Householders with a garden but no garage need a dry place for a mower, bicycles and tools. They want a walk-in metal garden storage shed that arrives as a flat kit, and that two people can put up in a day with hand tools on a level slab or timber deck. The owner wheels things in and out, often with one hand free. The path in front must stay passable while the doors stand open.

The shed stands outdoors all year in rain, sun, snow and wind. Nobody walks on its roof. Damp air must be able to leave. It is held down by M6 anchors suited to the customer's slab or deck.

This is a cheap product, sold on price, so cost matters at every choice. We plan 20,000 sheds a year. Processes and suppliers are open.

| Need | Target or limit |
|---|---|
| Plot, roof included | at most 3.3 x 2.75 m |
| Overall height | at most 2.5 m |
| Clear floor | at least 5 m² |
| Clear doorway, doors open | at least 1000 mm wide, 1450 mm high |
| Reach of open doors in front of the wall | at most 400 mm |
| Step at the door | at most 100 mm |
| Hand force to move a door | at most 30 N |
| Snow, spread evenly | 300 N/m², with 1.5 times in hand before yield |
| Wind on any wall | 250 N/m² |
| Foot on the door sill | 800 N |
| Free vent area | at least 300 cm² |
| M6 anchor points | at least 8 |
| Mass of the kit | at most 160 kg |
| Longest piece | at most 3.2 m |

The designer's answer:

**What the loads amount to**

Snow at 300 N/m² on a roof of about 7.3 m² is 2200 N. That is modest, so thin sheet can carry it if its spans are short. Wind of 250 N/m², about 20 m/s, bends the walls between floor and roof, and pushes the tops of the end walls in or out. The mass limit rules out solving either with thick sheet.

**Doors that stay out of the path**

Hinged leaves for a 1000 mm doorway are at least 500 mm wide each, so they reach past the 400 mm limit. The doors therefore slide behind the front walls.

One leaf about 1.05 m wide would weigh some 11 kg and need about 27 N, too near 30 N for a dirty track. I use two leaves of 650 mm. A leaf has 5.4 kg of sheet, 1.2 kg of rails and a few fittings, 6.7 kg in all. With a friction of 0.25, assumed for acetal on zinc, it needs 0.25 x 65.7 = 16 N.

The leaves hang from the top, because a bottom track that carried them would fill with grit. The track is a 28 x 40 mm box of 1 mm steel with a 22 mm slot at its back. Acetal sliders 21 mm high ride on the slot's lower lip, and their tabs keep them in. They enter at the track's open ends.

The handle meets the jamb after 582 mm. The jambs stand 1260 mm apart, but the clear width is that between the open leaves, 2 x 582 = 1164 mm.

**Keeping the leaf's foot in place, and dry**

Guides under each leaf run in a 6 mm trough behind the front rail. Their 3 mm blades have 1.5 mm of play each side and reach 9 mm down. They carry no weight.

The leaf's foot is 6 mm above the rail. That gap must cover the track's sag over the 1414 mm between the jamb screws: 0.8 mm from the leaves, and 2.6 mm from the 280 N of snow that the ridge beams bring, if the gable gave no help. About 2.5 mm remains.

Rain off the doors drips onto the front rail and runs into the trough, through 24 holes of 7 mm into the rail's hollow, and out under its outer edge. That edge must never be caulked.

**Walls of 0.35 mm sheet**

A flat 0.35 mm sheet cannot span the 1661 mm between its end screws: the wind would ask for over 4000 MPa. Ribs 12 mm deep at a pitch of 152 mm bring simple bending down to about 41 MPa. I take yield as 220 MPa, which DX51D doesn't guarantee: the coil order must, or the grade must change to one that does, such as S220GD.

The ribbed sheets of walls and roof weigh about 72 kg. At 0.5 mm they would weigh 31 kg more and take the kit to 170 kg, over the limit.

Side and rear panels cover 456 mm each and lap in the valleys, with a bolt at mid-height. A closing panel laps over both its neighbours, so the last panel of each of these walls goes on from outside.

**A low gable**

A single slope would need walls of two heights and longer sheets. With a gable, every wall panel is 1681 mm long. At 30 degrees the ridge would pass 2.5 m; at 13.5 degrees the shed is 2105 mm high.

Each slope rests on a ridge beam, a mid-slope beam and the side angle, about 700 mm apart. A roof rib then sees 38 MPa under snow. Without the mid-slope beam it would span 1395 mm and see 153 MPa, only 1.44 times below yield. The beams are 80 x 36 mm lipped channels of 1 mm steel, at about 40 MPa about their deep axis.

The beams hang on posts bolted to the 0.5 mm gables. The posts are 154 mm long, so at mid-slope they reach the gable's foot and hold the wall top there. The wind then goes into the beams through 1 mm steel instead of bare gable sheet.

**Base, sill and air**

The base rails are stepped: an outer ledge 50 mm high carries water away from the wall, and an inner foot takes the anchors. Rails come in one length, 2871 mm at most, which saves splices and stays within the length limit. The threshold lies on the front rail, not on the trough, so a foot loads the rail's upright walls. The outer one is stepped, so its share also bends the 27 mm ledge.

Two louvred vents sit in each gable. Their blades fall outward at 45 degrees and leave about 100 cm² free in each.

**How the pieces are made**

Most pieces have one section along their length. At 20,000 sheds a year they are punched flat and roll-formed from galvanised DX51D coil, with inside radii of one thickness. Visible sheets and trims are painted. The gable halves have flanges on several edges, so they are punched on a turret and folded on a brake. The 160,000 posts a year justify a progressive die.

Sliders and guides are moulded in acetal; vents, handles and the roof's end and corner caps in ASA, which stands sunlight. Walls are mostly 2.5 to 3 mm, drafted to leave the mould.

Bought parts are ST4.2 tapping screws and M4 screws with sealing washers, M4 locking nuts, and foil tape for the ridge. In the steel, clearance holes are 4.8 mm and pilot holes 3.2 mm.

**Putting it up**

1. Screw the base rails and threshold together, anchor them, then add the trough, whose lip overhangs two of the front anchors.
2. Stand the corners. Load the sliders into the track, then set the track and top angles.
3. Fit front panels, jambs, header and the other walls, closing panels last.
4. Build the leaves, lower them in with their guides in the trough, screw them to the sliders and bolt on the handles.
5. Add gables, posts and beams.
6. Sheet each slope from one gable. The last sheet slides up from the eave under its neighbour's lap, within reach of a ladder.
7. Fit tape, ridge cap, trims, caps and vents.

**Check against the brief**

| Target | Verdict |
|---|---|
| Plot | met: 2.97 x 2.47 m over the roof caps |
| Height | met: 2105 mm |
| Floor | met: 2.73 x 2.21 m, 6.0 m² |
| Doorway | met: 1164 x 1609 mm, between screw heads in height |
| Reach in front | met: the leaves stay behind the wall |
| Step | met: 82 mm over the screw heads |
| Hand force | met by calculation: 16 N |
| Snow | to be tested: highest stress estimated at 109 MPa, 2 times in hand, but its place and sum aren't shown here and must be set out first |
| Wind | to be tested |
| Foot on sill | to be tested, once the bending of the front rail's ledge is worked out |
| Vent area | met: about 400 cm² |
| Dry inside | to be tested in driven rain: the leaves have no seal, and need one if water gets past them |
| Anchors | met: 16 holes of 7 mm |
| Mass | met: 139 kg |
| Longest piece | met: 2871 mm |
| Two people, one day | to be tested |
| Low cost | not costed: pieces, tooling and packing have to be priced before release |

Wind is the thinnest margin. I estimate first yield at about 300 N/m² in the front panels, whose flats are wider, and at 450 N/m² in the others. At 300 N/m² some local yield is also likely round the posts' foot bolts. The shed must be anchored, and I claim nothing for storms.

Other trade-offs: many adults must stoop at the door; the leaves have no latch or seal; and square ribs do not nest, so the carton is thicker than it could be.

design.py (build123d, millimetres) builds the pieces and their assembly, and ends with product, the parts list, where each made piece names the folder of its shop programs. Its other words: bodies: what moves as one, the first standing still; joins: how the copies of a body hold; joints: a tree, each at 0 in the pose drawn; flexible: thin and springy; stops: copies that meet at the end of a range; order: each copy with the way it comes from, and how far; show: about six seconds of the product at work; carries: the load of its use; yearly: how many are made in a year; spec: the ratings, loads, sizes and flows of such a product.

FILE: design.py
"""Garden shed of ribbed steel sheet, with a gable roof and two sliding doors."""
from collections import namedtuple
from itertools import pairwise
from math import cos, radians, sin, tan

from build123d import *


# Stock and fasteners
PANEL_T, TRIM_T, JAMB_T, FRAME_T = 0.35, 0.5, 0.6, 1
CLEAR_D, PILOT_D = 4.8, 3.2  # holes for ST4.2 tapping screws and M4 bolts
ANCHOR_D = 7  # for M6 anchors
# Diameter, pitch (negative: it forms its own thread) and length
SCREWS = {"Screw": (4.2, -1.4, 9.5), "Long screw": (4.2, -1.4, 13), "Bolt": (4, 0.7, 10), "Long bolt": (4, 0.7, 12)}
HEAD_D, HEAD_H = 8, 3.1  # pan heads to ISO 7049 and ISO 7045
WASHER_D, WASHER_T = 9, 0.8
PLASTIC_T, DRAFT, SLIGHT_DRAFT = 2.5, 1, 0.55

# Walls
HALF_W, HALF_D = 1423, 1178  # to the crests of the walls
BAND, FRONT_BAND, CORNER_BAND = 76, 114, 55  # crests and valleys are equally wide
WALL_DEPTH = 12
LAP, JAMB_EDGE, EDGE_GAP = 9, 7, 2  # from a lap's screws to the edges, and on to a web
COVER = 6 * BAND  # three ribs a panel
SIDE_LAP, REAR_LAP = 2 * COVER, 2.5 * COVER  # where the corner panels begin
FRONT_LAP = HALF_W - CORNER_BAND - EDGE_GAP - LAP
FRAME_X, FRAME_Y = HALF_W - WALL_DEPTH, HALF_D - WALL_DEPTH
WALL_FOOT, WALL_TOP = 54, 1735
WALL_H, WALL_MID = WALL_TOP - WALL_FOOT, (WALL_TOP + WALL_FOOT) / 2
SCREW_IN = 10  # from a panel's ends to its screws
DOORWAY, JAMB_LAP = 630, 707  # from the middle of the front
JAMB_RETURN = 60  # it spreads the push of a handle along the jamb

# Base and top frame
PLINTH_H, LEDGE = 50, 27
RAIL_TOP, RAIL_W, RAIL_FOOT, ANCHOR_IN = 76, 22, 24, 100
SILL = RAIL_TOP + FRAME_T  # the end rails lap over the side rails
TROUGH_AT, TROUGH_W, TROUGH_FLOOR, TROUGH_FOOT, TROUGH_L = 51, 6, 60, 30, 2380
DRAIN_PITCH = 100
TRACK_H, FLANGE, LIP = 40, 28, 9
FLANGE_SCREW = FLANGE / 2

# Roof
PITCH, APEX = 13.5, 2082  # the apex of the sheets' underside
SIN, COS, SLOPE = sin(radians(PITCH)), cos(radians(PITCH)), tan(radians(PITCH))
RIB_PITCH = 270
RIB_H, RIB_W, RIB_EDGE = 14, 18, 3  # a sheet's edge ends RIB_EDGE above the pans
RIB_CREST = RIB_H + PANEL_T
VERGE, EAVE = 4.5 * RIB_PITCH, 1505  # the trims' bolt lines: from the middle, and down the slope
SHEET_START, SHEET_END = 1, EAVE + 12
TRIM_IN, TRIM_OUT, TRIM_H = 13, 17, 33
RIDGE_W = 100
RIDGE_BOLT, RIDGE_TENT = 80, 0.4  # the cap is a little steeper than the roof, to clear the tape
END_CAP_W, END_CAP_L, END_CAP_DROP, END_CAP_PEAK, END_CAP_RISE = 216, 40, 43, 40, 5
CORNER_CAP = 56
TAPE_W, TAPE_T = 50, 0.2
BEAM_H, BEAM_W, BEAM_RIB_H, BEAM_RIB_D = 80, 36, 16, 5
BEAM_WEBS = (60, 756)  # down the slope to the ridge beam and the mid-slope beam
BEAM_BOLTS = (-22, -58)
GABLE_FLANGE, GABLE_POST = 20, 26
BEAM_L = 2 * (HALF_D - GABLE_FLANGE - 2)
# A bracket is a post: from the mid-slope beam it reaches the gable's foot, and holds the wall top against the wind
BRACKET_H, BRACKET_LEG, BRACKET_ARM, BRACKET_EDGE = 154, 26, 42, 10  # the leg lies on the gable, the arm on the beam
LEG_BOLT, ARM_BOLT = BRACKET_LEG - BRACKET_EDGE, BRACKET_ARM - BRACKET_EDGE
LEG_BOLTS = (BEAM_BOLTS[0], BEAM_BOLTS[0] + 2 * BRACKET_EDGE - BRACKET_H)  # one at each end of the leg
BRACKET_MID, BEAM_END = sum(LEG_BOLTS) / 2, HALF_D - TRIM_T - ARM_BOLT
VENT_W, VENT_H, VENT_D, VENT_RIM = 235, 84, 8, 3
VENT_X, VENT_Z, VENT_EAR = 164, 1864, 123
VENT_CORNER = 2  # of the opening behind it
BLADES, BLADE_PITCH, BLADE_T = 6, 12, 2.5  # they fall outward at 45 degrees

# Doors
LEAF_W, SEAM = 650, 325
SEAM_W, SEAM_H = 3, 3.5  # the outer sheet's bead hooks over a lip of the inner one
STILE_W, STILE_D = 22, 40  # each upright edge of a leaf is folded to a box
LEAF_BACK = FLANGE + 7.5  # the back of the sheets, behind the frame's face
DOOR_RAIL_H, LOCK_RAIL_H, DOOR_RAIL_D = 30, 96, 14  # the lock rail backs the handle
SLIDER_L, SLIDER_H, SLIDER_TAB, SLIDER_GROOVE = 48, 21, 5, 2
PEG_D, PEG_AT, BOSS_D, BOSS_HOLE = 4, 12, 8.4, 3.4
GUIDE_W, GUIDE_T, GUIDE_DROP = 40, 3, 30
HANG = WALL_TOP - TRACK_H + LIP + SLIDER_H / 2
DOOR_RAIL_ZS = (98, HANG)  # the leaf clears the sill as the track sags
LEAF_H, LEAF_MID = HANG - DOOR_RAIL_ZS[0] + DOOR_RAIL_H, (HANG + DOOR_RAIL_ZS[0]) / 2
LEAF_SCREWS, HANGERS = (30, SEAM - 30, SEAM + 30, LEAF_W - 30), (75, LEAF_W - 75)
HANDLE_Z, HANDLE_H, HANDLE_W, HANDLE_D, HANDLE_T = 938, 120, 48, 25, 3
HANDLE_LEG, HANDLE_HOOK, HANDLE_BOLT, HANDLE_SPAN = 8, 22, 29, 76
STOP_T, STOP_H, STOP_LEAN, STOP_SPAN = 2.5, 14, 5, 108  # two ribs on the handle meet the jamb, and leave the fingers 26
TRAVEL = DOORWAY - HANDLE_W


def roof_z(x):
    return APEX - x * SLOPE


def both(values):
    return [side * v for v in values for side in (1, -1)]


def row(xs, y=0, z=0, lean=0):
    """Places of holes along x. Their axis is z, leaned about x."""
    return [Pos(x, y, z) * Rot(lean, 0, 0) for x in xs]


# A wall's frame has x along the wall and y outward from the face that the panels are screwed to.
REAR, FRONT = (Rot(0, 0, a) * Pos(0, FRAME_Y, 0) for a in (0, 180))
LEFT, RIGHT = (Rot(0, 0, a) * Pos(0, FRAME_X, 0) for a in (90, -90))
ENDS, SIDES, HANDS = (FRONT, REAR), (LEFT, RIGHT), (1, -1)
TOP, OUTWARD, OVER = Pos(0, 0, WALL_TOP), -90, Rot(180, 0, 0)
GABLE = Pos(0, WALL_DEPTH, WALL_TOP) * Rot(90, 0, 0)
# A slope's frame has x down from the ridge and z square to the roof.
SLOPES = [Rot(0, 0, a) * Pos(0, 0, APEX) * Rot(0, PITCH, 0) for a in (0, 180)]


def upright(wall, x, hand=1, z=WALL_MID, out=0):
    """A panel's place on a wall, its length upright. The other hand stands upside down."""
    return wall * Location(Plane((hand * x, out, z), x_dir=(0, 0, hand), z_dir=(0, 1, 0)))


def on_leaf(hand, y, z):
    """A place on the back of a leaf's sheets, y from the meeting edge."""
    return upright(FRONT, y, hand, z, -LEAF_BACK)


# Hole patterns
SIDE_LAPS, REAR_LAPS = [i * COVER - SIDE_LAP for i in range(5)], [i * COVER - REAR_LAP for i in range(6)]
SIDE_SCREWS = SIDE_LAPS + [x + 2 * BAND for x in SIDE_LAPS] + [-SIDE_LAP - 2 * BAND]
REAR_SCREWS = REAR_LAPS + [x + 2 * BAND for x in REAR_LAPS] + [-REAR_LAP - 2 * BAND]
FRONT_WEBS = [HALF_W - CORNER_BAND - i * FRONT_BAND for i in range(5, 0, -1)]
FRONT_ROW = [JAMB_LAP, FRONT_LAP] + [x + FRONT_BAND / 2 for x in FRONT_WEBS[:4:2]]
FRONT_SCREWS = both(FRONT_ROW)
PANEL_ENDS = both([WALL_H / 2 - SCREW_IN])
DOORWAY_SCREWS = (-550, 0, 550)
GABLE_SCREWS = (100, 470, 840, 1210)
ROOF_ROWS = [s - BEAM_W / 2 for s in BEAM_WEBS] + [(FRAME_X - FLANGE_SCREW) / COS]
PANS = [i * RIB_PITCH for i in range(-4, 5)]
VERGE_BOLTS = [(RIDGE_W + EAVE - TRIM_IN) / 2 + d for d in (-500, 0, 500)]
GABLE_BOLTS, GABLE_BOLT_IN = (200, 690, 1180), 11
ROOF_LAP = 1.5 * RIB_PITCH
BOLTED_RIBS = both([ROOF_LAP, VERGE])
POST_BOLTS = (40, 140, 240)  # above the wall top


# Rolled sections
Strip = namedtuple("Strip", "line t length")  # line: one face in (y, z); the metal lies to its left


def beside(line, gap):
    """The line moved to its left."""
    normals = [(Vector(b) - Vector(a)).normalized().rotate(Axis.Z, 90) for a, b in pairwise(line)]
    return [Vector(p) + (m + n) * gap / (1 + m.dot(n)) for p, m, n in zip(line, normals[:1] + normals, normals + normals[-1:])]


def left_turns(line):
    ways = [Vector(b) - Vector(a) for a, b in pairwise(line)]
    return [a.cross(b).Z > 0 for a, b in pairwise(ways)]


def rolled(strip, clear=(), pilot=(), anchor=()):
    """A strip centred along x, its inside radii one thickness, with its punched holes."""
    line, t, length = strip
    far = beside(line, t)
    with BuildPart() as piece:
        with BuildSketch(Plane.YZ):
            with BuildLine():
                FilletPolyline(*line, radius=[2 * t if left else t for left in left_turns(line)])
                FilletPolyline(*far, radius=[t if left else 2 * t for left in left_turns(line)])
                Line(line[0], far[0])
                Line(line[-1], far[-1])
            make_face()
        extrude(amount=length / 2, both=True)
        for d, places in ((CLEAR_D, clear), (PILOT_D, pilot), (ANCHOR_D, anchor)):
            if places:
                with Locations(*places):
                    Cylinder(d / 2, 4, mode=Mode.SUBTRACT)
    return piece.part


def webs(ys, first=0, last=0):
    """The corners of a wall section that rises and falls at each y. A valley that laps over its neighbour is lifted."""
    crest = WALL_DEPTH - PANEL_T
    levels = [first] + [0 if i % 2 else crest for i in range(len(ys) - 1)] + [crest if len(ys) % 2 else last]
    return [(y, z) for y, step in zip(ys, pairwise(levels)) for z in step]


def wall_section(ys, cover, first=0):
    return Strip([(-LAP, first), *webs(ys, first, PANEL_T), (cover + LAP, PANEL_T)], PANEL_T, WALL_H)


def corner_section(ys, lap):
    """The side leg lies along y. The other leg falls along z, with webs at ys from its lap."""
    other = [(CORNER_Y + z, y - lap) for y, z in ((-LAP, 0), *webs(ys))]
    return Strip([(-LAP, 0), *webs(PANEL_WEBS[:3]), (CORNER_Y + WALL_DEPTH - PANEL_T, WALL_DEPTH - PANEL_T), *other[::-1]], PANEL_T, WALL_H)


def ribbed(ys, under=None):
    """A roof section. The rib at `under` is smaller, and nests in its neighbour's."""
    line = []
    for y in ys:
        half, h = (RIB_W / 2 - 2 * PANEL_T, RIB_H - PANEL_T) if y == under else (RIB_W / 2, RIB_H)
        line += [(y - half, 0), (y - half, h), (y + half, h), (y + half, 0)]
    return [(line[0][0], RIB_EDGE), *line[1:-1], (line[-1][0], RIB_EDGE)]


def base_section(top, inner):
    return [(LEDGE, 0), (LEDGE, PLINTH_H), (0, PLINTH_H), (0, top), (-inner, top), (-inner, FRAME_T), (-inner - RAIL_FOOT, FRAME_T)]


MITRE = [(LEDGE - 2.5, LEDGE - 2), (-2, 2)]  # past the frame's corner, and outward
TROUGH_OUT, TROUGH_IN = TROUGH_AT - TROUGH_W / 2, TROUGH_AT + TROUGH_W / 2
SIDE_RAIL = Strip(base_section(RAIL_TOP, RAIL_W), FRAME_T, 2 * (FRAME_Y + MITRE[0][0]))
REAR_RAIL = Strip(base_section(SILL, RAIL_W), FRAME_T, 2 * (FRAME_X + MITRE[0][0]))
FRONT_RAIL = Strip(base_section(SILL, TROUGH_OUT), FRAME_T, REAR_RAIL.length)
TROUGH = Strip([(-TROUGH_OUT, TROUGH_FOOT), (-TROUGH_OUT, TROUGH_FLOOR), (-TROUGH_IN, TROUGH_FLOOR), (-TROUGH_IN, SILL), (-TROUGH_IN - LIP, SILL)], FRAME_T, TROUGH_L)
TROUGH_HOLES = row(both([HANGERS[0] + i * 250 for i in range(5)]), -TROUGH_OUT, TROUGH_FLOOR - 8, -OUTWARD)
# Rain off the doors falls into the rail's hollow, and leaves under its outer edge
DRAINS = row(both(range(DRAIN_PITCH // 2, TROUGH_L // 2, DRAIN_PITCH)), -TROUGH_OUT, TROUGH_FLOOR - 2 * FRAME_T + ANCHOR_D / 2, OUTWARD)
LAP_TAB = [(-2, 3 - RAIL_W), (-RAIL_W - RAIL_FOOT - 1, 3 - RAIL_W)]
THRESHOLD = Strip([(-FLANGE - 2, SILL), (0.5, SILL), (LEDGE / 2, PLINTH_H + 0.1)], FRAME_T, 2 * DOORWAY - 1)


def base_rail(strip, half, screws, clear=(), pilot=(), tab=(), drains=()):
    foot = strip.line[-1][0] + RAIL_FOOT / 2
    notch = [(half + past, y) for past, y in (*MITRE, *tab)]
    with BuildPart() as rail:
        add(rolled(strip, clear, [*pilot, *row(screws, 0, WALL_FOOT + SCREW_IN, OUTWARD)], [*drains, *row(both([half / 3, half - ANCHOR_IN]), foot)]))
        with BuildSketch():
            Polygon(*notch, (notch[-1][0], foot - RAIL_FOOT), (notch[0][0], foot - RAIL_FOOT), align=None)
            mirror(about=Plane.YZ)
        extrude(amount=SILL, mode=Mode.SUBTRACT)
    return rail.part


def rail_corners(half, z):
    return row(both([half - RAIL_W / 2]), -RAIL_W / 2, z)


def make_side_rail():
    return base_rail(SIDE_RAIL, FRAME_Y, SIDE_SCREWS, pilot=rail_corners(FRAME_Y, RAIL_TOP))


def make_rear_rail():
    return base_rail(REAR_RAIL, FRAME_X, REAR_SCREWS, rail_corners(FRAME_X, SILL), tab=LAP_TAB)


def make_front_rail():
    return base_rail(FRONT_RAIL, FRAME_X, FRONT_SCREWS, rail_corners(FRAME_X, SILL), row(DOORWAY_SCREWS, -FLANGE_SCREW, SILL) + TROUGH_HOLES, LAP_TAB, DRAINS)


def make_trough():
    return rolled(TROUGH, TROUGH_HOLES)


def make_threshold():
    return rolled(THRESHOLD, row(DOORWAY_SCREWS, -FLANGE_SCREW, SILL))


# Walls
PANEL_WEBS, CORNER_Y = [(i + 0.5) * BAND for i in range(6)], FRAME_Y - SIDE_LAP
WALL_PANEL = wall_section(PANEL_WEBS, COVER)
CLOSING_PANEL = wall_section(PANEL_WEBS, COVER, PANEL_T)
FRONT_PANEL = wall_section([JAMB_EDGE + EDGE_GAP] + [x - JAMB_LAP for x in FRONT_WEBS], FRONT_LAP - JAMB_LAP)
FRONT_CORNER = corner_section([LAP + EDGE_GAP], FRAME_X - FRONT_LAP)
REAR_CORNER = corner_section(PANEL_WEBS[:3], FRAME_X - REAR_LAP)
REVEAL, JAMB_FACE = DOORWAY - JAMB_LAP + JAMB_T, WALL_DEPTH - JAMB_T
JAMB = Strip([(REVEAL + JAMB_RETURN, JAMB_T - FLANGE), (REVEAL, JAMB_T - FLANGE), (REVEAL, JAMB_FACE), (-JAMB_EDGE, JAMB_FACE),
              (-JAMB_EDGE, PANEL_T), (JAMB_EDGE, PANEL_T)], JAMB_T, WALL_H)
LAP_ROW = [*PANEL_ENDS, 0]  # a screw at each end, and a bolt half way up
PANEL_HOLES = row(LAP_ROW) + row(PANEL_ENDS, 2 * BAND)


def make_wall_panel():
    return rolled(WALL_PANEL, PANEL_HOLES + row(LAP_ROW, COVER))


def make_closing_panel():
    return rolled(CLOSING_PANEL, PANEL_HOLES + row(LAP_ROW, COVER))


def make_front_panel():
    return rolled(FRONT_PANEL, [p for x in FRONT_ROW for p in row(LAP_ROW if x in FRONT_ROW[:2] else PANEL_ENDS, x - JAMB_LAP)])


def make_front_corner():
    return rolled(FRONT_CORNER, PANEL_HOLES + row(LAP_ROW, CORNER_Y, FRONT_LAP - FRAME_X, OUTWARD))


def make_rear_corner():
    return rolled(REAR_CORNER, PANEL_HOLES + [Pos(0, CORNER_Y, REAR_LAP - FRAME_X) * Rot(OUTWARD, 0, 0) * Rot(0, 0, 180) * p for p in PANEL_HOLES])


def make_left_jamb():
    with BuildPart() as jamb:
        add(rolled(JAMB, row(LAP_ROW)))
        for end, notch in ((WALL_H / 2, TRACK_H + 1), (-WALL_H / 2, SILL - WALL_FOOT + 1)):  # round track and rail
            with Locations((end, REVEAL, 0.2)):
                Box(2 * notch, 2 * JAMB_RETURN + 2, FLANGE + 1, align=(Align.CENTER, Align.CENTER, Align.MAX), mode=Mode.SUBTRACT)
    return jamb.part


def make_right_jamb():
    return mirror(make_left_jamb(), Plane.YZ)


# Top frame, its origin level with the top of the walls
TRACK = Strip([(-FLANGE, LIP - TRACK_H), (-FLANGE, -TRACK_H), (0, -TRACK_H), (0, 0), (-FLANGE, 0), (-FLANGE, -LIP)], FRAME_T, 2 * FRAME_X - 4)
HEADER = Strip([(3, -TRIM_T), (WALL_DEPTH - TRIM_T, -TRIM_T), (WALL_DEPTH - TRIM_T, -TRACK_H), (2 - FLANGE, -TRACK_H)], TRIM_T, THRESHOLD.length)
REAR_ANGLE = Strip([(0, -FLANGE), (0, 0), (-FLANGE, 0), (-FLANGE, -LIP)], FRAME_T, TRACK.length)
EAVE_RISE, FLANGE_RISE = (roof_z(FRAME_X - x) - WALL_TOP for x in (0, FLANGE))
SIDE_ANGLE = Strip([(0, -FLANGE), (0, EAVE_RISE), (-FLANGE, FLANGE_RISE), (-FLANGE - LIP * SIN, FLANGE_RISE - LIP * COS)], FRAME_T, BEAM_L)


def make_track():
    return rolled(TRACK, pilot=row(FRONT_SCREWS, 0, -SCREW_IN, OUTWARD) + row(both(GABLE_SCREWS), -FLANGE_SCREW) + row(DOORWAY_SCREWS, -FLANGE_SCREW, -TRACK_H))


def make_header():
    return rolled(HEADER, row(DOORWAY_SCREWS, -FLANGE_SCREW, -TRACK_H))


def make_rear_angle():
    return rolled(REAR_ANGLE, pilot=row(REAR_SCREWS, 0, -SCREW_IN, OUTWARD) + row(both(GABLE_SCREWS), -FLANGE_SCREW))


def make_side_angle():
    return rolled(SIDE_ANGLE, pilot=row(SIDE_SCREWS, 0, -SCREW_IN, OUTWARD) + row(PANS, -FLANGE_SCREW, EAVE_RISE + FLANGE_SCREW * SLOPE, -PITCH))


# Gables: x from the middle seam, y up from the wall top, z inward
GABLE_OUTLINE = [(0, 0), (HALF_W, 0), (HALF_W, roof_z(HALF_W) - WALL_TOP), (0, APEX - WALL_TOP)]
# Middle, roof and bottom flange: the corner that its edge runs through, the edge's direction, from, to, width and holes
GABLE_FLANGES = [(GABLE_OUTLINE[0], -90, WALL_TOP - APEX + 4, -3, GABLE_POST, [(-z, GABLE_POST / 2) for z in POST_BOLTS]),
                 (GABLE_OUTLINE[3], 180 - PITCH, -1260, -10, GABLE_FLANGE, [(-s, GABLE_BOLT_IN) for s in GABLE_BOLTS]),
                 (GABLE_OUTLINE[0], 0, 3, 1240, WALL_DEPTH + FLANGE - 2, [(x, WALL_DEPTH + FLANGE_SCREW) for x in GABLE_SCREWS])]
BRACKET_BOLTS = [((s + LEG_BOLT) * COS + z * SIN, APEX - WALL_TOP - (s + LEG_BOLT) * SIN + z * COS) for s in BEAM_WEBS for z in LEG_BOLTS]
VENT_BOLTS = [(VENT_X + x, VENT_Z - WALL_TOP) for x in both([VENT_EAR])]


def make_left_gable():
    with BuildPart() as gable:
        with BuildSketch():
            Polygon(*GABLE_OUTLINE, align=None)
            offset(amount=-2 * TRIM_T, kind=Kind.INTERSECTION)
            with Locations((VENT_X, VENT_Z - WALL_TOP)):
                RectangleRounded(VENT_W - 2 * VENT_RIM, VENT_H - 2 * VENT_RIM, VENT_CORNER, mode=Mode.SUBTRACT)
            with Locations(*BRACKET_BOLTS, *VENT_BOLTS):
                Circle(CLEAR_D / 2, mode=Mode.SUBTRACT)
        extrude(amount=TRIM_T)
        for corner, way, start, end, width, holes in GABLE_FLANGES:
            middle = (start + end) / 2
            with Locations(Pos(*corner) * Rot(0, 0, way) * Pos(middle, 0, 0)):
                add(rolled(Strip([(0, width), (0, 0), (3 * TRIM_T, 0)], TRIM_T, end - start), [Pos(x - middle, 0, z) * Rot(90, 0, 0) for x, z in holes]))
    return gable.part


def make_right_gable():
    return mirror(make_left_gable(), Plane.YZ)


# Beams: ribbed channels that stand square to the roof
BEAM_MID = sum(BEAM_BOLTS) / 2
BEAM_RIB = [(y, BEAM_MID + side * BEAM_RIB_H / 2) for y, side in ((0, 1), (BEAM_RIB_D, 1), (BEAM_RIB_D, -1), (0, -1))]
BEAM = Strip([(BEAM_W, -LIP), (BEAM_W, 0), (0, 0), *BEAM_RIB, (0, -BEAM_H), (BEAM_W, -BEAM_H), (BEAM_W, LIP - BEAM_H)], FRAME_T, BEAM_L)
BRACKET = Strip([(0, BRACKET_ARM), (0, 0), (BRACKET_LEG, 0)], FRAME_T, BRACKET_H)
LEG_HOLES = row([z - BRACKET_MID for z in LEG_BOLTS], LEG_BOLT, 0, 180)
ARM_HOLES = row(both([z - BRACKET_MID for z in BEAM_BOLTS]), 0, ARM_BOLT, OUTWARD)  # a pair at each end, so that it fits either gable


def make_beam():
    ends = [p for z in BEAM_BOLTS for p in row(both([BEAM_END]), 0, z, OUTWARD)]
    return rolled(BEAM, ends, row(PANS, BEAM_W / 2))


def make_bracket():
    return rolled(BRACKET, LEG_HOLES + ARM_HOLES)


# Roof
SHEET_MID, SHEET_RIBS = (SHEET_START + SHEET_END) / 2, [(i - 1.5) * RIB_PITCH for i in range(4)]
MIDDLE_SHEET = Strip(ribbed(SHEET_RIBS), PANEL_T, SHEET_END - SHEET_START)
END_SHEET = Strip(ribbed(SHEET_RIBS, under=-ROOF_LAP), PANEL_T, MIDDLE_SHEET.length)
TRIM_LINE = [(-TRIM_IN, 0), (TRIM_OUT - TRIM_T, 0), (TRIM_OUT - TRIM_T, 2 * TRIM_T - TRIM_H), (TRIM_OUT - 7, 2 * TRIM_T - TRIM_H)]

GABLE_TRIM = Strip(TRIM_LINE, TRIM_T, EAVE - TRIM_IN - RIDGE_W - 2)
EAVE_TRIM = Strip(TRIM_LINE, TRIM_T, 2 * (VERGE + TRIM_OUT))


def ridge_point(s, lift=0):
    """A point so far above the ridge cap's underside, s down the slope."""
    p = Vector(s, RIB_CREST + RIDGE_TENT * (1 - s / RIDGE_W) + lift).rotate(Axis.Z, -PITCH)
    return p.X, p.Y


def ridge_line(stations, lift=0, rise=0):
    half = [ridge_point(s, lift) for s in stations]
    return [(-y, z) for y, z in half[::-1]] + [(0, (RIB_CREST + RIDGE_TENT + lift) / COS + rise)] + half


RIDGE_CAP = Strip(ridge_line([RIDGE_W]), TRIM_T, EAVE_TRIM.length - 4)


def sheet_holes(stations, ys, z=0):
    return [p for y in ys for p in row([s - SHEET_MID for s in stations], y, z)]


SHEET_HOLES = sheet_holes(ROOF_ROWS, PANS[3:6]) + sheet_holes((RIDGE_BOLT, EAVE), both([ROOF_LAP]), RIB_H)


def make_middle_sheet():
    return rolled(MIDDLE_SHEET, SHEET_HOLES)


def make_left_sheet():
    verge = sheet_holes(VERGE_BOLTS, [ROOF_LAP], RIB_H) + sheet_holes(GABLE_BOLTS, [HALF_D - GABLE_BOLT_IN - 2 * ROOF_LAP])
    return rolled(END_SHEET, SHEET_HOLES + verge)


def make_right_sheet():
    return mirror(make_left_sheet(), Plane.YZ)


def make_gable_trim():
    return rolled(GABLE_TRIM, row([s - VERGE_BOLTS[1] for s in VERGE_BOLTS]))


def make_eave_trim():
    return rolled(EAVE_TRIM, row(BOLTED_RIBS))


def make_ridge_cap():
    return rolled(RIDGE_CAP, [Rot(-side * PITCH, 0, 0) * p for side in HANDS for p in row(BOLTED_RIBS, side * RIDGE_BOLT, RIB_CREST)])


def make_ridge_tape():
    ribs = ribbed([(i - 4.5) * RIB_PITCH for i in range(10)])
    with BuildPart() as tape:
        with Locations(Rot(0, PITCH, 0)):
            add(rolled(Strip(beside(ribs, PANEL_T), TAPE_T, TAPE_W)))
        split(bisect_by=Plane.YZ)
        mirror(about=Plane.YZ)
    return tape.part


def under_ridge(lift, skirt, half_width, back, radius=1):
    """A drafted block that ends `skirt` beyond the end cap's bolts, so far above the ridge's outline."""
    line = ridge_line([END_CAP_PEAK, 2 * RIDGE_W], lift, END_CAP_RISE)
    with BuildPart() as block:
        with BuildSketch(Plane.XY.offset(-END_CAP_DROP)):
            with Locations((0, skirt)):
                Rectangle(2 * half_width, back, align=(Align.CENTER, Align.MAX))
        extrude(amount=2 * END_CAP_DROP, taper=DRAFT)
        with BuildSketch(Plane.XZ):
            Polygon(*line[::-1], (line[0][0], -END_CAP_DROP), (line[-1][0], -END_CAP_DROP), align=None)
        extrude(amount=2 * back, both=True, mode=Mode.INTERSECT)
        face = block.faces().sort_by(Axis.Y)[-1]
        fillet([e for e in face.edges() if e.center().Z > 1 - END_CAP_DROP and abs(e.tangent_at().X) > 0.5], radius)
    return block.part


CAP_SKIRT = TRIM_OUT + 1.5  # from a cap's bolts to the foot of its skirt, inside


def end_cap_hollow():
    return under_ridge(TRIM_T, CAP_SKIRT, END_CAP_W / 2 + 20, 2 * END_CAP_L)


def make_end_cap():
    with BuildPart() as cap:
        add(under_ridge(TRIM_T + PLASTIC_T, CAP_SKIRT + PLASTIC_T, END_CAP_W / 2, END_CAP_L, 3))
        add(end_cap_hollow(), mode=Mode.SUBTRACT)
        with Locations(*[(x, 0) for x in both([ridge_point(RIDGE_BOLT, TRIM_T + PLASTIC_T / 2)[0]])]):
            Hole(2.6)
    return cap.part


def corner_block(top, skirt, size, radius=1):
    """A drafted block that ends `skirt` beyond the corner cap's bolt in x and y, rounded at that corner."""
    with BuildPart() as block:
        with BuildSketch(Plane.XY.offset(-TRIM_H)):
            with Locations((skirt, skirt)):
                Rectangle(size, size, align=Align.MAX)
        extrude(amount=TRIM_H + top, taper=DRAFT)
        corner = block.vertices().sort_by_distance((skirt, skirt, top))[0]
        fillet(block.edges().sort_by_distance(corner)[:3], radius)
    return block.part


def corner_cap_hollow():
    return corner_block(0, CAP_SKIRT, 2 * CORNER_CAP)


def make_corner_cap():
    with BuildPart() as cap:
        add(corner_block(PLASTIC_T, CAP_SKIRT + PLASTIC_T, CORNER_CAP, 3))
        add(corner_cap_hollow(), mode=Mode.SUBTRACT)
        Hole(CLEAR_D / 2)
    return cap.part


# Each passage between two blades is a wedge from behind and a wedge from the front, in (y, z). The top blade is the hood.
BLADE_YS, VENT_SILL = [VENT_H / 2 - i * BLADE_PITCH for i in range(BLADES)], VENT_RIM - VENT_H / 2
BLADE_TOPS = [((y, 0), (y - VENT_D, VENT_D)) for y in BLADE_YS[1:]] + [((VENT_SILL + 0.2, 0), (VENT_SILL, VENT_D))]
BACK_WEDGES = [((y - BLADE_T, 0), (y - BLADE_T - VENT_D, VENT_D), root) for y, (root, _) in zip(BLADE_YS, BLADE_TOPS)]
FRONT_WEDGES = [(lip, tip, root) for (_, lip, _), (root, tip) in zip(BACK_WEDGES, BLADE_TOPS)]
WINDOW_W = VENT_W / 2 - VENT_RIM - 1  # each side of the middle bar


def make_vent():
    with BuildPart() as vent:
        with BuildSketch():
            Rectangle(VENT_W, VENT_H)
        extrude(amount=VENT_D, taper=10)
        split(bisect_by=Plane((0, VENT_H / 2, 0), z_dir=(0, -1, -1)))
        for wedges, z, depth, width in ((BACK_WEDGES, 0, VENT_D, WINDOW_W + 0.3), (FRONT_WEDGES, VENT_D, -VENT_D, WINDOW_W - 0.3)):
            with BuildPart(mode=Mode.SUBTRACT):
                with BuildSketch(Plane.XY.offset(z)):
                    with GridLocations(WINDOW_W + 2, 0, 2, 1):
                        Rectangle(width, VENT_H)
                extrude(amount=depth, taper=DRAFT)
                with BuildSketch(Plane.YZ):
                    for wedge in wedges:
                        Polygon(*wedge, align=None)
                extrude(amount=VENT_W / 2, both=True, mode=Mode.INTERSECT)
        with BuildSketch():
            with Locations(*[(x, 0) for x in both([VENT_EAR - 1])]):
                RectangleRounded(13, 11, 4)
            with Locations(*[(x, 0) for x in both([VENT_EAR])]):
                Circle(CLEAR_D / 2, mode=Mode.SUBTRACT)
        extrude(amount=PLASTIC_T)
    return vent.part


# Doors: x up, y from the meeting edge, z outward from the back of the sheets
STILE = [(STILE_W, -DOOR_RAIL_D - 0.5), (STILE_W, -STILE_D), (TRIM_T, -STILE_D), (TRIM_T, 0)]  # its free edge backs the rails' ends
INNER_DOOR = Strip([*STILE, (SEAM, 0), (SEAM, SEAM_H - TRIM_T)], TRIM_T, LEAF_H)
OUTER_DOOR = Strip([(SEAM - SEAM_W / 2, 2 * TRIM_T), (SEAM - SEAM_W / 2, SEAM_H), (SEAM + SEAM_W / 2, SEAM_H), (SEAM + SEAM_W / 2, 0),
                    *[(LEAF_W - y, z) for y, z in STILE[::-1]]], TRIM_T, LEAF_H)
DOOR_RAIL, LOCK_RAIL = (Strip([(h / 2, -DOOR_RAIL_D), (h / 2, 0), (-h / 2, 0), (-h / 2, -DOOR_RAIL_D)], FRAME_T, LEAF_W - 4)
                        for h in (DOOR_RAIL_H, LOCK_RAIL_H))
LOCK_SCREWS = LEAF_SCREWS[1:]  # the handle's bolts hold the lock rail's inner end
HANDLE_BOLTS = [HANDLE_Z + z for z in both([HANDLE_SPAN / 2])]
SLIDER_BACK = LEAF_BACK - TRIM_T - (FLANGE - FRAME_T / 2)  # from the track's lips to the leaf's face


def door_holes(zs, ys):
    return [p for y in ys for p in row([z - LEAF_MID for z in zs], y)]


def door_sheet_holes(screws, hanger):
    lock = [y for y in screws if y in LOCK_SCREWS]
    return door_holes(DOOR_RAIL_ZS, [*screws, hanger]) + door_holes([HANDLE_Z], lock) + door_holes([HANG], [hanger + PEG_AT])


def make_left_inner_door():
    return rolled(INNER_DOOR, door_sheet_holes(LEAF_SCREWS[:2], HANGERS[0]) + door_holes(HANDLE_BOLTS, [HANDLE_BOLT]))


def make_left_outer_door():
    return rolled(OUTER_DOOR, door_sheet_holes(LEAF_SCREWS[2:], HANGERS[1]))


def make_right_inner_door():
    return mirror(make_left_inner_door(), Plane.YZ)


def make_right_outer_door():
    return mirror(make_left_outer_door(), Plane.YZ)


def make_door_rail():
    return rolled(DOOR_RAIL, row([y + peg - LEAF_W / 2 for y in HANGERS for peg in (0, PEG_AT)]), row([y - LEAF_W / 2 for y in LEAF_SCREWS]))


def make_lock_rail():
    return rolled(LOCK_RAIL, [Pos(HANDLE_BOLT - LEAF_W / 2, z - HANDLE_Z) for z in HANDLE_BOLTS], row([y - LEAF_W / 2 for y in LOCK_SCREWS]))


FRONT_TAB, REAR_TAB = 10, 24  # the slider's tabs are staggered, so that it draws straight
FRONT_TAB_YS = both([(SLIDER_L - FRONT_TAB - 1) / 2])


def make_slider():
    """It rides on the track's lower lip, and its tabs straddle both lips. A screw and a peg take the leaf."""
    front = SLIDER_GROOVE / 2 + PLASTIC_T
    with BuildPart() as slider:
        for depth in (front, -SLIDER_BACK):
            with BuildSketch():
                Rectangle(SLIDER_H, SLIDER_L)
            extrude(amount=depth, taper=DRAFT)
        with BuildSketch(Plane.XY.offset(SLIDER_GROOVE / 2)):
            with Locations(*[(0, y) for y in FRONT_TAB_YS]):
                RectangleRounded(SLIDER_H + 2 * SLIDER_TAB, FRONT_TAB, 2)
        extrude(amount=PLASTIC_T)
        with BuildSketch(Plane.XY.offset(-SLIDER_GROOVE / 2)):
            RectangleRounded(SLIDER_H + 2 * SLIDER_TAB, REAR_TAB, 2)
        extrude(amount=-PLASTIC_T)
        with BuildSketch(Plane.XY.offset(front)):
            RectangleRounded(SLIDER_H - 2 * PLASTIC_T, SLIDER_L - 2 * PLASTIC_T, 1.5)
        extrude(amount=PLASTIC_T - front - SLIDER_BACK, taper=DRAFT, mode=Mode.SUBTRACT)
        with BuildSketch(Plane.XY.offset(PLASTIC_T - SLIDER_BACK)):
            Circle(BOSS_D / 2)
        extrude(amount=front + SLIDER_BACK - PLASTIC_T, taper=DRAFT)
        fillet(slider.faces().filter_by(Plane.XY).group_by(Axis.Z)[1][0].edges(), 0.8)
        with BuildSketch(Plane.XY.offset(-SLIDER_BACK)):
            with Locations((0, PEG_AT)):
                Circle(PEG_D / 2)
        extrude(amount=-3, taper=DRAFT)
        with BuildSketch(Plane.XY.offset(-SLIDER_BACK)):
            Circle(BOSS_HOLE / 2)
        extrude(amount=front + SLIDER_BACK, taper=SLIGHT_DRAFT, mode=Mode.SUBTRACT)
    return slider.part


def make_guide():
    """A blade behind the bottom door rail, which runs in the trough."""
    with BuildPart() as guide:
        with BuildSketch():
            with Locations((DOOR_RAIL_H / 2, 0)):
                RectangleRounded(DOOR_RAIL_H / 2 + GUIDE_DROP, GUIDE_W, 5, align=(Align.MAX, Align.CENTER))
        extrude(amount=-GUIDE_T)
        with BuildSketch():
            Circle(BOSS_D / 2)
        extrude(amount=DOOR_RAIL_D - FRAME_T, taper=DRAFT)
        with BuildSketch():  # two ribs key it in the door rail
            with Locations(*[(0, y) for y in both([GUIDE_W / 2 - 6])]):
                RectangleRounded(DOOR_RAIL_H - 2 * FRAME_T - 1, 1.8, 0.6)
        extrude(amount=6, taper=DRAFT)
        fillet([e for w in guide.faces().filter_by(Plane.XY).group_by(Axis.Z)[1][0].inner_wires() for e in w.edges()], 0.5)
        with BuildSketch(Plane.XY.offset(DOOR_RAIL_D - FRAME_T)):
            Circle(BOSS_HOLE / 2)
        extrude(amount=FRAME_T - DOOR_RAIL_D, taper=SLIGHT_DRAFT, mode=Mode.SUBTRACT)
    return guide.part


def make_handle():
    """A plate with a hooked grip. Its ribs lean back at the top, so that they meet the jamb on its fold."""
    lean = HANDLE_D * tan(radians(DRAFT))
    throat = HANDLE_LEG + HANDLE_T
    base = [(y, HANDLE_T - (y - HANDLE_BOLT) * tan(radians(SLIGHT_DRAFT))) for y in (HANDLE_W, throat)]
    with BuildPart() as handle:
        with BuildSketch(Plane.YZ):
            Polygon((1, 0), (HANDLE_W, 0), *base, (throat, HANDLE_D - HANDLE_T),
                    (HANDLE_HOOK, HANDLE_D - HANDLE_T + 0.3), (HANDLE_HOOK, HANDLE_D), (HANDLE_LEG + lean, HANDLE_D), (HANDLE_LEG, HANDLE_T), (1, HANDLE_T), align=None)
        extrude(amount=HANDLE_H / 2, both=True)
        fillet(handle.edges().filter_by(Axis.X).group_by(Axis.Z)[-1].sort_by(Axis.Y)[0], 3)
        fillet([e for e in handle.edges().filter_by(Axis.X) if round(e.center().Y, 3) in (HANDLE_LEG, throat)], 1)
        with BuildSketch():
            Rectangle(HANDLE_H, 3 * HANDLE_W)
        extrude(amount=HANDLE_D, taper=DRAFT, mode=Mode.INTERSECT)
        with BuildSketch(Plane.XZ.offset(-HANDLE_LEG - 1)):
            with Locations(*[(x, STOP_H) for x in both([STOP_SPAN / 2])]):
                Rectangle(STOP_T, STOP_H - 1, align=(Align.CENTER, Align.MAX))
        extrude(amount=HANDLE_LEG + 1 - HANDLE_W, taper=SLIGHT_DRAFT)
        split(bisect_by=Plane((0, HANDLE_W, STOP_H - STOP_LEAN), z_dir=(0, -STOP_LEAN, -1)))
        with Locations(*[(x, HANDLE_BOLT) for x in both([HANDLE_SPAN / 2])]):
            Hole(CLEAR_D / 2)
    return handle.part


# Bought fasteners
def pan_head(name):
    """A cross-recessed screw with its washer, which bears on z = 0."""
    d, pitch, length = SCREWS[name]
    tip, top = WASHER_T - length, WASHER_T + HEAD_H
    point = [(0.4, tip), (d / 2, tip + 0.8 * d)] if pitch < 0 else [(d / 2 - pitch / 2, tip), (d / 2, tip + pitch / 2)]
    with BuildPart() as screw:
        with BuildSketch(Plane.XZ):
            Polygon((0, tip), *point, (d / 2, 0), (WASHER_D / 2, 0), (WASHER_D / 2, WASHER_T), (HEAD_D / 2, WASHER_T),
                    (HEAD_D / 2, top - HEAD_H / 2), (HEAD_D / 2 - HEAD_H / 2, top), (0, top), align=None)
        revolve()
        with BuildSketch(Plane.XY.offset(top)):
            Rectangle(4, 1)
            Rectangle(1, 4)
        extrude(amount=-2, mode=Mode.SUBTRACT)
    return screw.part


def make_screw():
    return pan_head("Screw")


def make_long_screw():
    return pan_head("Long screw")


def make_bolt():
    return pan_head("Bolt")


def make_long_bolt():
    return pan_head("Long bolt")


def make_nut():
    """ISO 10511 M4: its nylon insert keeps it tight on sheets that the wind shakes."""
    with BuildPart() as nut:
        with BuildSketch():
            RegularPolygon(3.5, 6, major_radius=False)
        extrude(amount=3.2)
        with Locations((0, 0, 3.2)):
            Cone(3.3, 2.8, 1.8, align=(Align.CENTER, Align.CENTER, Align.MIN))
        Hole(2)
    return nut.part


# Where the fasteners go, stage by stage
HARDWARE = {piece: [] for piece in (*SCREWS, "Nut")}


def fasten(stage, piece, frames, places, over, under=0):
    """The head bears `over` above each place; a bolt's nut bears `under` below it."""
    for place in [frame * p for frame in frames for p in places]:
        HARDWARE[piece].append((stage, place * Pos(0, 0, over)))
        if piece in ("Bolt", "Long bolt"):
            HARDWARE["Nut"].append((stage, place * Pos(0, 0, -under) * OVER))


def fasten_wall(walls, xs, over, lap=False):
    fasten("walls", "Screw", walls, [p for z in PANEL_ENDS for p in row(xs, 0, WALL_MID + z, OUTWARD)], over)
    if lap:
        fasten("walls", "Bolt", walls, row(xs, 0, WALL_MID, OUTWARD), over)


fasten("base", "Screw", ENDS, rail_corners(FRAME_X, SILL), 0)
fasten("base", "Screw", [FRONT], row(DOORWAY_SCREWS, -FLANGE_SCREW, SILL), FRAME_T)
fasten("trough", "Screw", [FRONT], TROUGH_HOLES, FRAME_T)
for walls, laps, screws in ((SIDES, SIDE_LAPS, SIDE_SCREWS), ([REAR], REAR_LAPS, REAR_SCREWS)):
    fasten_wall(walls, laps, 2 * PANEL_T, lap=True)
    fasten_wall(walls, screws[len(laps):], PANEL_T)
fasten_wall([FRONT], both([JAMB_LAP]), PANEL_T + JAMB_T, lap=True)
fasten_wall([FRONT], both([FRONT_LAP]), 2 * PANEL_T, lap=True)
fasten_wall([FRONT], both(FRONT_ROW[2:]), PANEL_T)
fasten("walls", "Screw", [FRONT * TOP], row(DOORWAY_SCREWS, -FLANGE_SCREW, -TRACK_H, 180), TRIM_T)
fasten("gables", "Screw", [end * TOP for end in ENDS], row(both(GABLE_SCREWS), -FLANGE_SCREW), TRIM_T)
fasten("gables", "Bolt", ENDS, [Pos(0, WALL_DEPTH - GABLE_POST / 2, WALL_TOP + z) * Rot(0, 90, 0) for z in POST_BOLTS], TRIM_T, TRIM_T)
BRACKETS = [slope * Location(Plane((s, end * (HALF_D - TRIM_T), BRACKET_MID), x_dir=(0, 0, -end), z_dir=(0, -end, 0)))
            for slope in SLOPES for end in HANDS for s in BEAM_WEBS]
fasten("brackets", "Bolt", BRACKETS, LEG_HOLES, TRIM_T, FRAME_T)
for n, slope in enumerate(SLOPES, 1):
    fasten(f"beams {n}", "Bolt", [slope], [Pos(s, y, z) * Rot(0, 90, 0) for y in both([BEAM_END]) for s in BEAM_WEBS for z in BEAM_BOLTS], FRAME_T, FRAME_T)
fasten("roof", "Screw", SLOPES, [p for y in PANS for p in row(ROOF_ROWS, y)], PANEL_T)
fasten("roof", "Bolt", SLOPES, [p for y in both([HALF_D - GABLE_BOLT_IN]) for p in row(GABLE_BOLTS, y)], PANEL_T, TRIM_T)
for y in HANDS:
    fasten("trims", "Bolt", SLOPES, row(VERGE_BOLTS, y * VERGE, RIB_H), PANEL_T + TRIM_T)
    for s, over in ((RIDGE_BOLT, PANEL_T + TRIM_T + RIDGE_TENT * (1 - RIDGE_BOLT / RIDGE_W)), (EAVE, PANEL_T + TRIM_T)):
        fasten("trims", "Bolt", SLOPES, row([s], y * ROOF_LAP, RIB_H), over, PANEL_T)
        fasten("trims", "Long bolt", SLOPES, row([s], y * VERGE, RIB_H), over + PLASTIC_T)
VENTS = [end * Pos(x, WALL_DEPTH, VENT_Z) * Rot(90, 180, 0) for end in ENDS for x in both([VENT_X])]
fasten("trims", "Long bolt", VENTS, row(both([VENT_EAR])), PLASTIC_T, TRIM_T)
for hand, leaf in zip(HANDS, ("left", "right")):
    fasten(leaf + " leaf", "Screw", [on_leaf(hand, y, z) for y in LEAF_SCREWS for z in DOOR_RAIL_ZS], [Pos()], TRIM_T)
    fasten(leaf + " leaf", "Screw", [on_leaf(hand, y, HANDLE_Z) for y in LOCK_SCREWS], [Pos()], TRIM_T)
    fasten(leaf + " leaf", "Long screw", [on_leaf(hand, y, DOOR_RAIL_ZS[0]) for y in HANGERS], [Pos()], TRIM_T)
    fasten(leaf + " hung", "Long screw", [on_leaf(hand, y, HANG) for y in HANGERS], [OVER], FRAME_T)
    fasten(leaf + " hung", "Long bolt", [on_leaf(hand, HANDLE_BOLT, z) for z in HANDLE_BOLTS], [Pos()], TRIM_T + HANDLE_T, FRAME_T)


PANELLED = ((LEFT, SIDE_LAPS), (RIGHT, SIDE_LAPS), (REAR, REAR_LAPS))


def copies(piece, places):
    return [place * piece for place in places]


def hardware(piece):
    return [place for _, place in HARDWARE[piece]]


if __name__ == "__main__":
    assembly = Compound(children=[
        *copies(make_side_rail(), SIDES),  # Side rail
        REAR * make_rear_rail(),  # Rear rail-1
        FRONT * make_front_rail(),  # Front rail-1
        FRONT * make_trough(),  # Trough-1
        FRONT * make_threshold(),  # Threshold-1
        *copies(make_front_corner(), [upright(LEFT, SIDE_LAP, -1), upright(RIGHT, SIDE_LAP)]),  # Front corner

        *copies(make_rear_corner(), [upright(LEFT, SIDE_LAP), upright(RIGHT, SIDE_LAP, -1)]),  # Rear corner
        *copies(make_wall_panel(), [upright(wall, x) for wall, laps in PANELLED for x in laps[1:-1]]),  # Wall panel
        *copies(make_closing_panel(), [upright(wall, laps[0]) for wall, laps in PANELLED]),  # Closing panel
        *copies(make_front_panel(), [upright(FRONT, JAMB_LAP, hand) for hand in HANDS]),  # Front panel
        upright(FRONT, JAMB_LAP) * make_left_jamb(),  # Left jamb-1
        upright(FRONT, JAMB_LAP, -1) * make_right_jamb(),  # Right jamb-1
        FRONT * TOP * make_track(),  # Track-1
        FRONT * TOP * make_header(),  # Header-1
        REAR * TOP * make_rear_angle(),  # Rear angle-1
        *copies(make_side_angle(), [side * TOP for side in SIDES]),  # Side angle
        *copies(make_left_gable(), [end * GABLE for end in ENDS]),  # Left gable
        *copies(make_right_gable(), [end * GABLE for end in ENDS]),  # Right gable
        *copies(make_bracket(), BRACKETS),  # Bracket
        *copies(make_beam(), [slope * Pos(s, 0, 0) * Rot(0, 0, 90) for slope in SLOPES for s in BEAM_WEBS]),  # Beam
        *copies(make_left_sheet(), [slope * Pos(SHEET_MID, 2 * ROOF_LAP, 0) for slope in SLOPES]),  # Left roof sheet
        *copies(make_right_sheet(), [slope * Pos(SHEET_MID, -2 * ROOF_LAP, 0) * Rot(0, 0, 180) for slope in SLOPES]),  # Right roof sheet
        *copies(make_middle_sheet(), [slope * Pos(SHEET_MID, 0, 0) for slope in SLOPES]),  # Middle roof sheet
        Pos(0, 0, APEX) * make_ridge_tape(),  # Ridge tape-1
        Pos(0, 0, APEX) * Rot(0, 0, 90) * make_ridge_cap(),  # Ridge cap-1
        *copies(make_gable_trim(), [slope * Pos(VERGE_BOLTS[1], y * VERGE, RIB_CREST) * Rot(0, 0, 90 - 90 * y) for y in HANDS for slope in SLOPES]),  # Gable trim
        *copies(make_eave_trim(), [slope * Pos(EAVE, 0, RIB_CREST) * Rot(0, 0, -90) for slope in SLOPES]),  # Eave trim
        *copies(make_end_cap(), [Rot(0, 0, a) * Pos(0, VERGE, APEX) for a in (0, 180)]),  # End cap
        *copies(make_corner_cap(), [slope * Pos(EAVE, y * VERGE, RIB_CREST + TRIM_T) * Rot(0, 0, 45 * y - 45) for slope in SLOPES for y in HANDS]),  # Corner cap
        *copies(make_vent(), VENTS),  # Vent
        on_leaf(1, 0, LEAF_MID) * make_left_inner_door(),  # Left inner door sheet-1
        on_leaf(1, 0, LEAF_MID) * make_left_outer_door(),  # Left outer door sheet-1
        on_leaf(-1, 0, LEAF_MID) * make_right_inner_door(),  # Right inner door sheet-1
        on_leaf(-1, 0, LEAF_MID) * make_right_outer_door(),  # Right outer door sheet-1
        *copies(make_door_rail(), [on_leaf(hand, LEAF_W / 2, z) * Rot(0, 0, 90) for hand in HANDS for z in DOOR_RAIL_ZS]),  # Door rail
        *copies(make_lock_rail(), [on_leaf(hand, LEAF_W / 2, HANDLE_Z) * Rot(0, 0, 90) for hand in HANDS]),  # Lock rail
        *copies(make_slider(), [on_leaf(hand, y, HANG) * Pos(0, 0, TRIM_T + SLIDER_BACK) for hand in HANDS for y in HANGERS]),  # Slider
        *copies(make_guide(), [on_leaf(1, hand * y, DOOR_RAIL_ZS[0]) * Pos(0, 0, -DOOR_RAIL_D) for hand in HANDS for y in HANGERS]),  # Guide
        *copies(make_handle(), [on_leaf(hand, 0, HANDLE_Z) * Pos(0, 0, TRIM_T) for hand in HANDS]),  # Handle
        *copies(make_screw(), hardware("Screw")),  # Screw
        *copies(make_long_screw(), hardware("Long screw")),  # Long screw
        *copies(make_bolt(), hardware("Bolt")),  # Bolt
        *copies(make_long_bolt(), hardware("Long bolt")),  # Long bolt
        *copies(make_nut(), hardware("Nut")),  # Nut
    ])


def named(piece, *numbers):
    return [f"{piece}-{n}" for n in numbers]


def put(names, way, travel=100):
    return {"put": names, "from": list(way), "travel": travel}


def facing(place, axis="z"):
    return tuple(round(c, 5) + 0 for c in getattr(place, axis + "_axis").direction)


def fitted(stage):
    """The steps that put in a stage's fasteners, each along its own axis."""
    steps = {}
    for piece, places in HARDWARE.items():
        for n, (when, place) in enumerate(places, 1):
            if when == stage:
                steps.setdefault((piece, facing(place)), []).append(f"{piece}-{n}")
    return [put(names, way, 40) for (_, way), names in steps.items()]


def leaf_steps(leaf, hand, n):
    outward, sheet = (0, -1, 0), leaf.capitalize() + " %s door sheet-1"
    return [put([sheet % "inner"], outward), put(named("Door rail", 2 * n - 1, 2 * n) + named("Lock rail", n), (-hand, 0, 0), 400),
            put([sheet % "outer"], UP, WALL_TOP), put(named("Guide", 2 * n - 1, 2 * n), (0, 1, 0), 30), *fitted(leaf + " leaf")]


def leaf_body(leaf, hand, n):
    return [c for step in leaf_steps(leaf, hand, n) + fitted(leaf + " hung") for c in step["put"]] + named("Slider", 2 * n - 1, 2 * n) + named("Handle", n)


def hang(leaf, hand, n):
    """The guides go into the trough, then the top swings onto the sliders' pegs."""
    return [{"group": leaf + " leaf", "steps": leaf_steps(leaf, hand, n)},
            {"put": [f"@{leaf} leaf"], "turn": {"at": [0, TROUGH_AT - FRAME_Y, SILL], "axis": [1, 0, 0], "angle": -2}, "path": [[0, 0, 20], [0, 400, 0], [0, 0, 2100]]},
            put(named("Handle", n), (0, -1, 0)), *fitted(leaf + " hung")]


UP, LEAVES = (0, 0, 1), (("left", 1, 1), ("right", -1, 2))
ROOF_SHEETS = [f"{sheet} roof sheet-{n}" for sheet in ("Left", "Right", "Middle") for n in (1, 2)]
STEEL = "galvanised steel DX51D"
MADE = {
    (STEEL, "zinc steel"): ["Side rail", "Rear rail", "Front rail", "Trough", "Threshold", "Track", "Rear angle", "Side angle", "Beam", "Bracket", "Door rail", "Lock rail"],
    (STEEL, "white paint"): ["Front corner", "Rear corner", "Wall panel", "Closing panel", "Front panel", "Left gable", "Right gable", "Left roof sheet", "Right roof sheet",
                             "Middle roof sheet", "Left inner door sheet", "Left outer door sheet", "Right inner door sheet", "Right outer door sheet"],
    (STEEL, "#231f20 paint"): ["Left jamb", "Right jamb", "Header", "Ridge cap", "Gable trim", "Eave trim"],
    ("ASA", "#231f20 plastic"): ["End cap", "Corner cap", "Handle"],
    ("ASA", "white plastic"): ["Vent"],
    ("acetal (POM)", "black plastic"): ["Slider", "Guide"],
}

product = {
    "name": "Metal garden storage shed",
    "yearly": 20000,
    "pieces": {
        **{name: {"folder": name.lower().replace(" ", "_"), "material": material, "finish": finish} for (material, finish), names in MADE.items() for name in names},
        "Ridge tape": {"bought": "self-adhesive aluminium foil sealing tape 50 x 0.2", "material": "aluminium 1050-H14", "finish": "aluminium", "flexible": True},
        **{name: {"bought": f"pan-head {'tapping screw ST' if pitch < 0 else 'machine screw M'}{d} x {length} with captive sealing washer",
                  "material": "cold-heading steel C10C", "finish": "zinc steel",
                  "threads": [{"male": True, "d": d, "pitch": pitch, "from": [0, 0, 0], "to": [0, 0, WASHER_T - length]}]}
           for name, (d, pitch, length) in SCREWS.items()},
        "Nut": {"bought": "ISO10511 M4"},
    },
    "bodies": {"shed": ["Front rail-1"], **{leaf[0] + " leaf": leaf_body(*leaf) for leaf in LEAVES}},
    "joins": [["Ridge tape-1", sheet, "glue"] for sheet in ROOF_SHEETS],
    # Friction keeps a leaf where it is left. While the other is open it can run on past the middle, until the two meet
    "joints": [{"name": leaf + " door", "type": "slide", "on": "shed", "moves": leaf + " leaf", "at": [-hand * LEAF_W / 2, FLANGE - FRAME_Y, HANG],
                "axis": [-hand, 0, 0], "range": [0, TRAVEL]} for leaf, hand, _ in LEAVES],
    "stops": [*[{"joint": leaf + " door", "at": TRAVEL, "between": [f"Handle-{n}", leaf.capitalize() + " jamb-1"]} for leaf, _, n in LEAVES],
              *[{"joint": leaf + " door", "at": 0, "between": ["Left inner door sheet-1", "Right inner door sheet-1"]} for leaf, _, _ in LEAVES]],
    "order": [
        put(named("Side rail", 1, 2), UP), put(["Rear rail-1", "Front rail-1"], UP), put(["Threshold-1"], UP), *fitted("base"),
        put(["Trough-1"], (0, 1, 0)), *fitted("trough"),  # once the rails are anchored
        put(named("Front corner", 1, 2) + named("Rear corner", 1, 2), UP),
        {"group": "track", "steps": [put(["Track-1"], UP), put(named("Slider", 1, 2), (-1, 0, 0), HALF_W), put(named("Slider", 3, 4), (1, 0, 0), HALF_W)]},
        put(["@track", "Rear angle-1"], UP), put(named("Side angle", 1, 2), UP),
        *[put([name], facing(wall, "y")) for wall, names in (
            (FRONT, [*named("Front panel", 1, 2), "Left jamb-1", "Right jamb-1", "Header-1"]),
            (LEFT, [*named("Wall panel", 3, 2, 1), "Closing panel-1"]),
            (RIGHT, [*named("Wall panel", 6, 5, 4), "Closing panel-2"]),
            (REAR, [*named("Wall panel", 10, 9, 8, 7), "Closing panel-3"])) for name in names],
        *fitted("walls"),
        *[step for leaf in LEAVES for step in hang(*leaf)],
        put(named("Left gable", 1, 2), UP), put(named("Right gable", 1, 2), UP, 400), *fitted("gables"),
        put(named("Bracket", 1, 2, 7, 8), (0, -1, 0)), put(named("Bracket", 3, 4, 5, 6), (0, 1, 0)), *fitted("brackets"),
        *[step for n, slope in enumerate(SLOPES, 1) for step in (put(named("Beam", 2 * n - 1, 2 * n), facing(slope), 200), *fitted(f"beams {n}"))],
        *[put(named(sheet + " roof sheet", n), facing(slope)) for n, slope in enumerate(SLOPES, 1) for sheet in ("Left", "Middle")],
        # The roof closes at a gable, within reach of a ladder: the last sheets slide up from the eaves, under their laps
        *[put(named("Right roof sheet", n), facing(slope, "x"), SHEET_END) for n, slope in enumerate(SLOPES, 1)],
        *fitted("roof"), put(["Ridge tape-1"], UP), put(["Ridge cap-1"], UP),
        *[put(named("Eave trim", n), facing(slope, "x")) for n, slope in enumerate(SLOPES, 1)],
        put(named("Gable trim", 1, 4), (0, 1, 0)), put(named("Gable trim", 2, 3), (0, -1, 0)),
        put(named("End cap", 1, 2), UP), *[put(named("Corner cap", 2 * n - 1, 2 * n), facing(slope)) for n, slope in enumerate(SLOPES, 1)],
        put(named("Vent", 1, 2), (0, -1, 0)), put(named("Vent", 3, 4), (0, 1, 0)), *fitted("trims"),
    ],
    "show": [{"move": {"left door": TRAVEL}, "seconds": 1.5}, {"move": {"right door": TRAVEL}, "seconds": 1.5},
             {"move": {"left door": 0, "right door": 0}, "seconds": 3}],
    "carries": [{"on": ROOF_SHEETS, "newtons": 2200},  # snow, 300 N/m2 spread evenly
                {"on": ["Threshold-1"], "newtons": 800}],  # a step
    "spec": {"size": [None, None, 2105],
             "work": [{"drive": leaf + " door", "by": "hand", "out": leaf + " door", "travel": TRAVEL} for leaf, _, _ in LEAVES]},
}
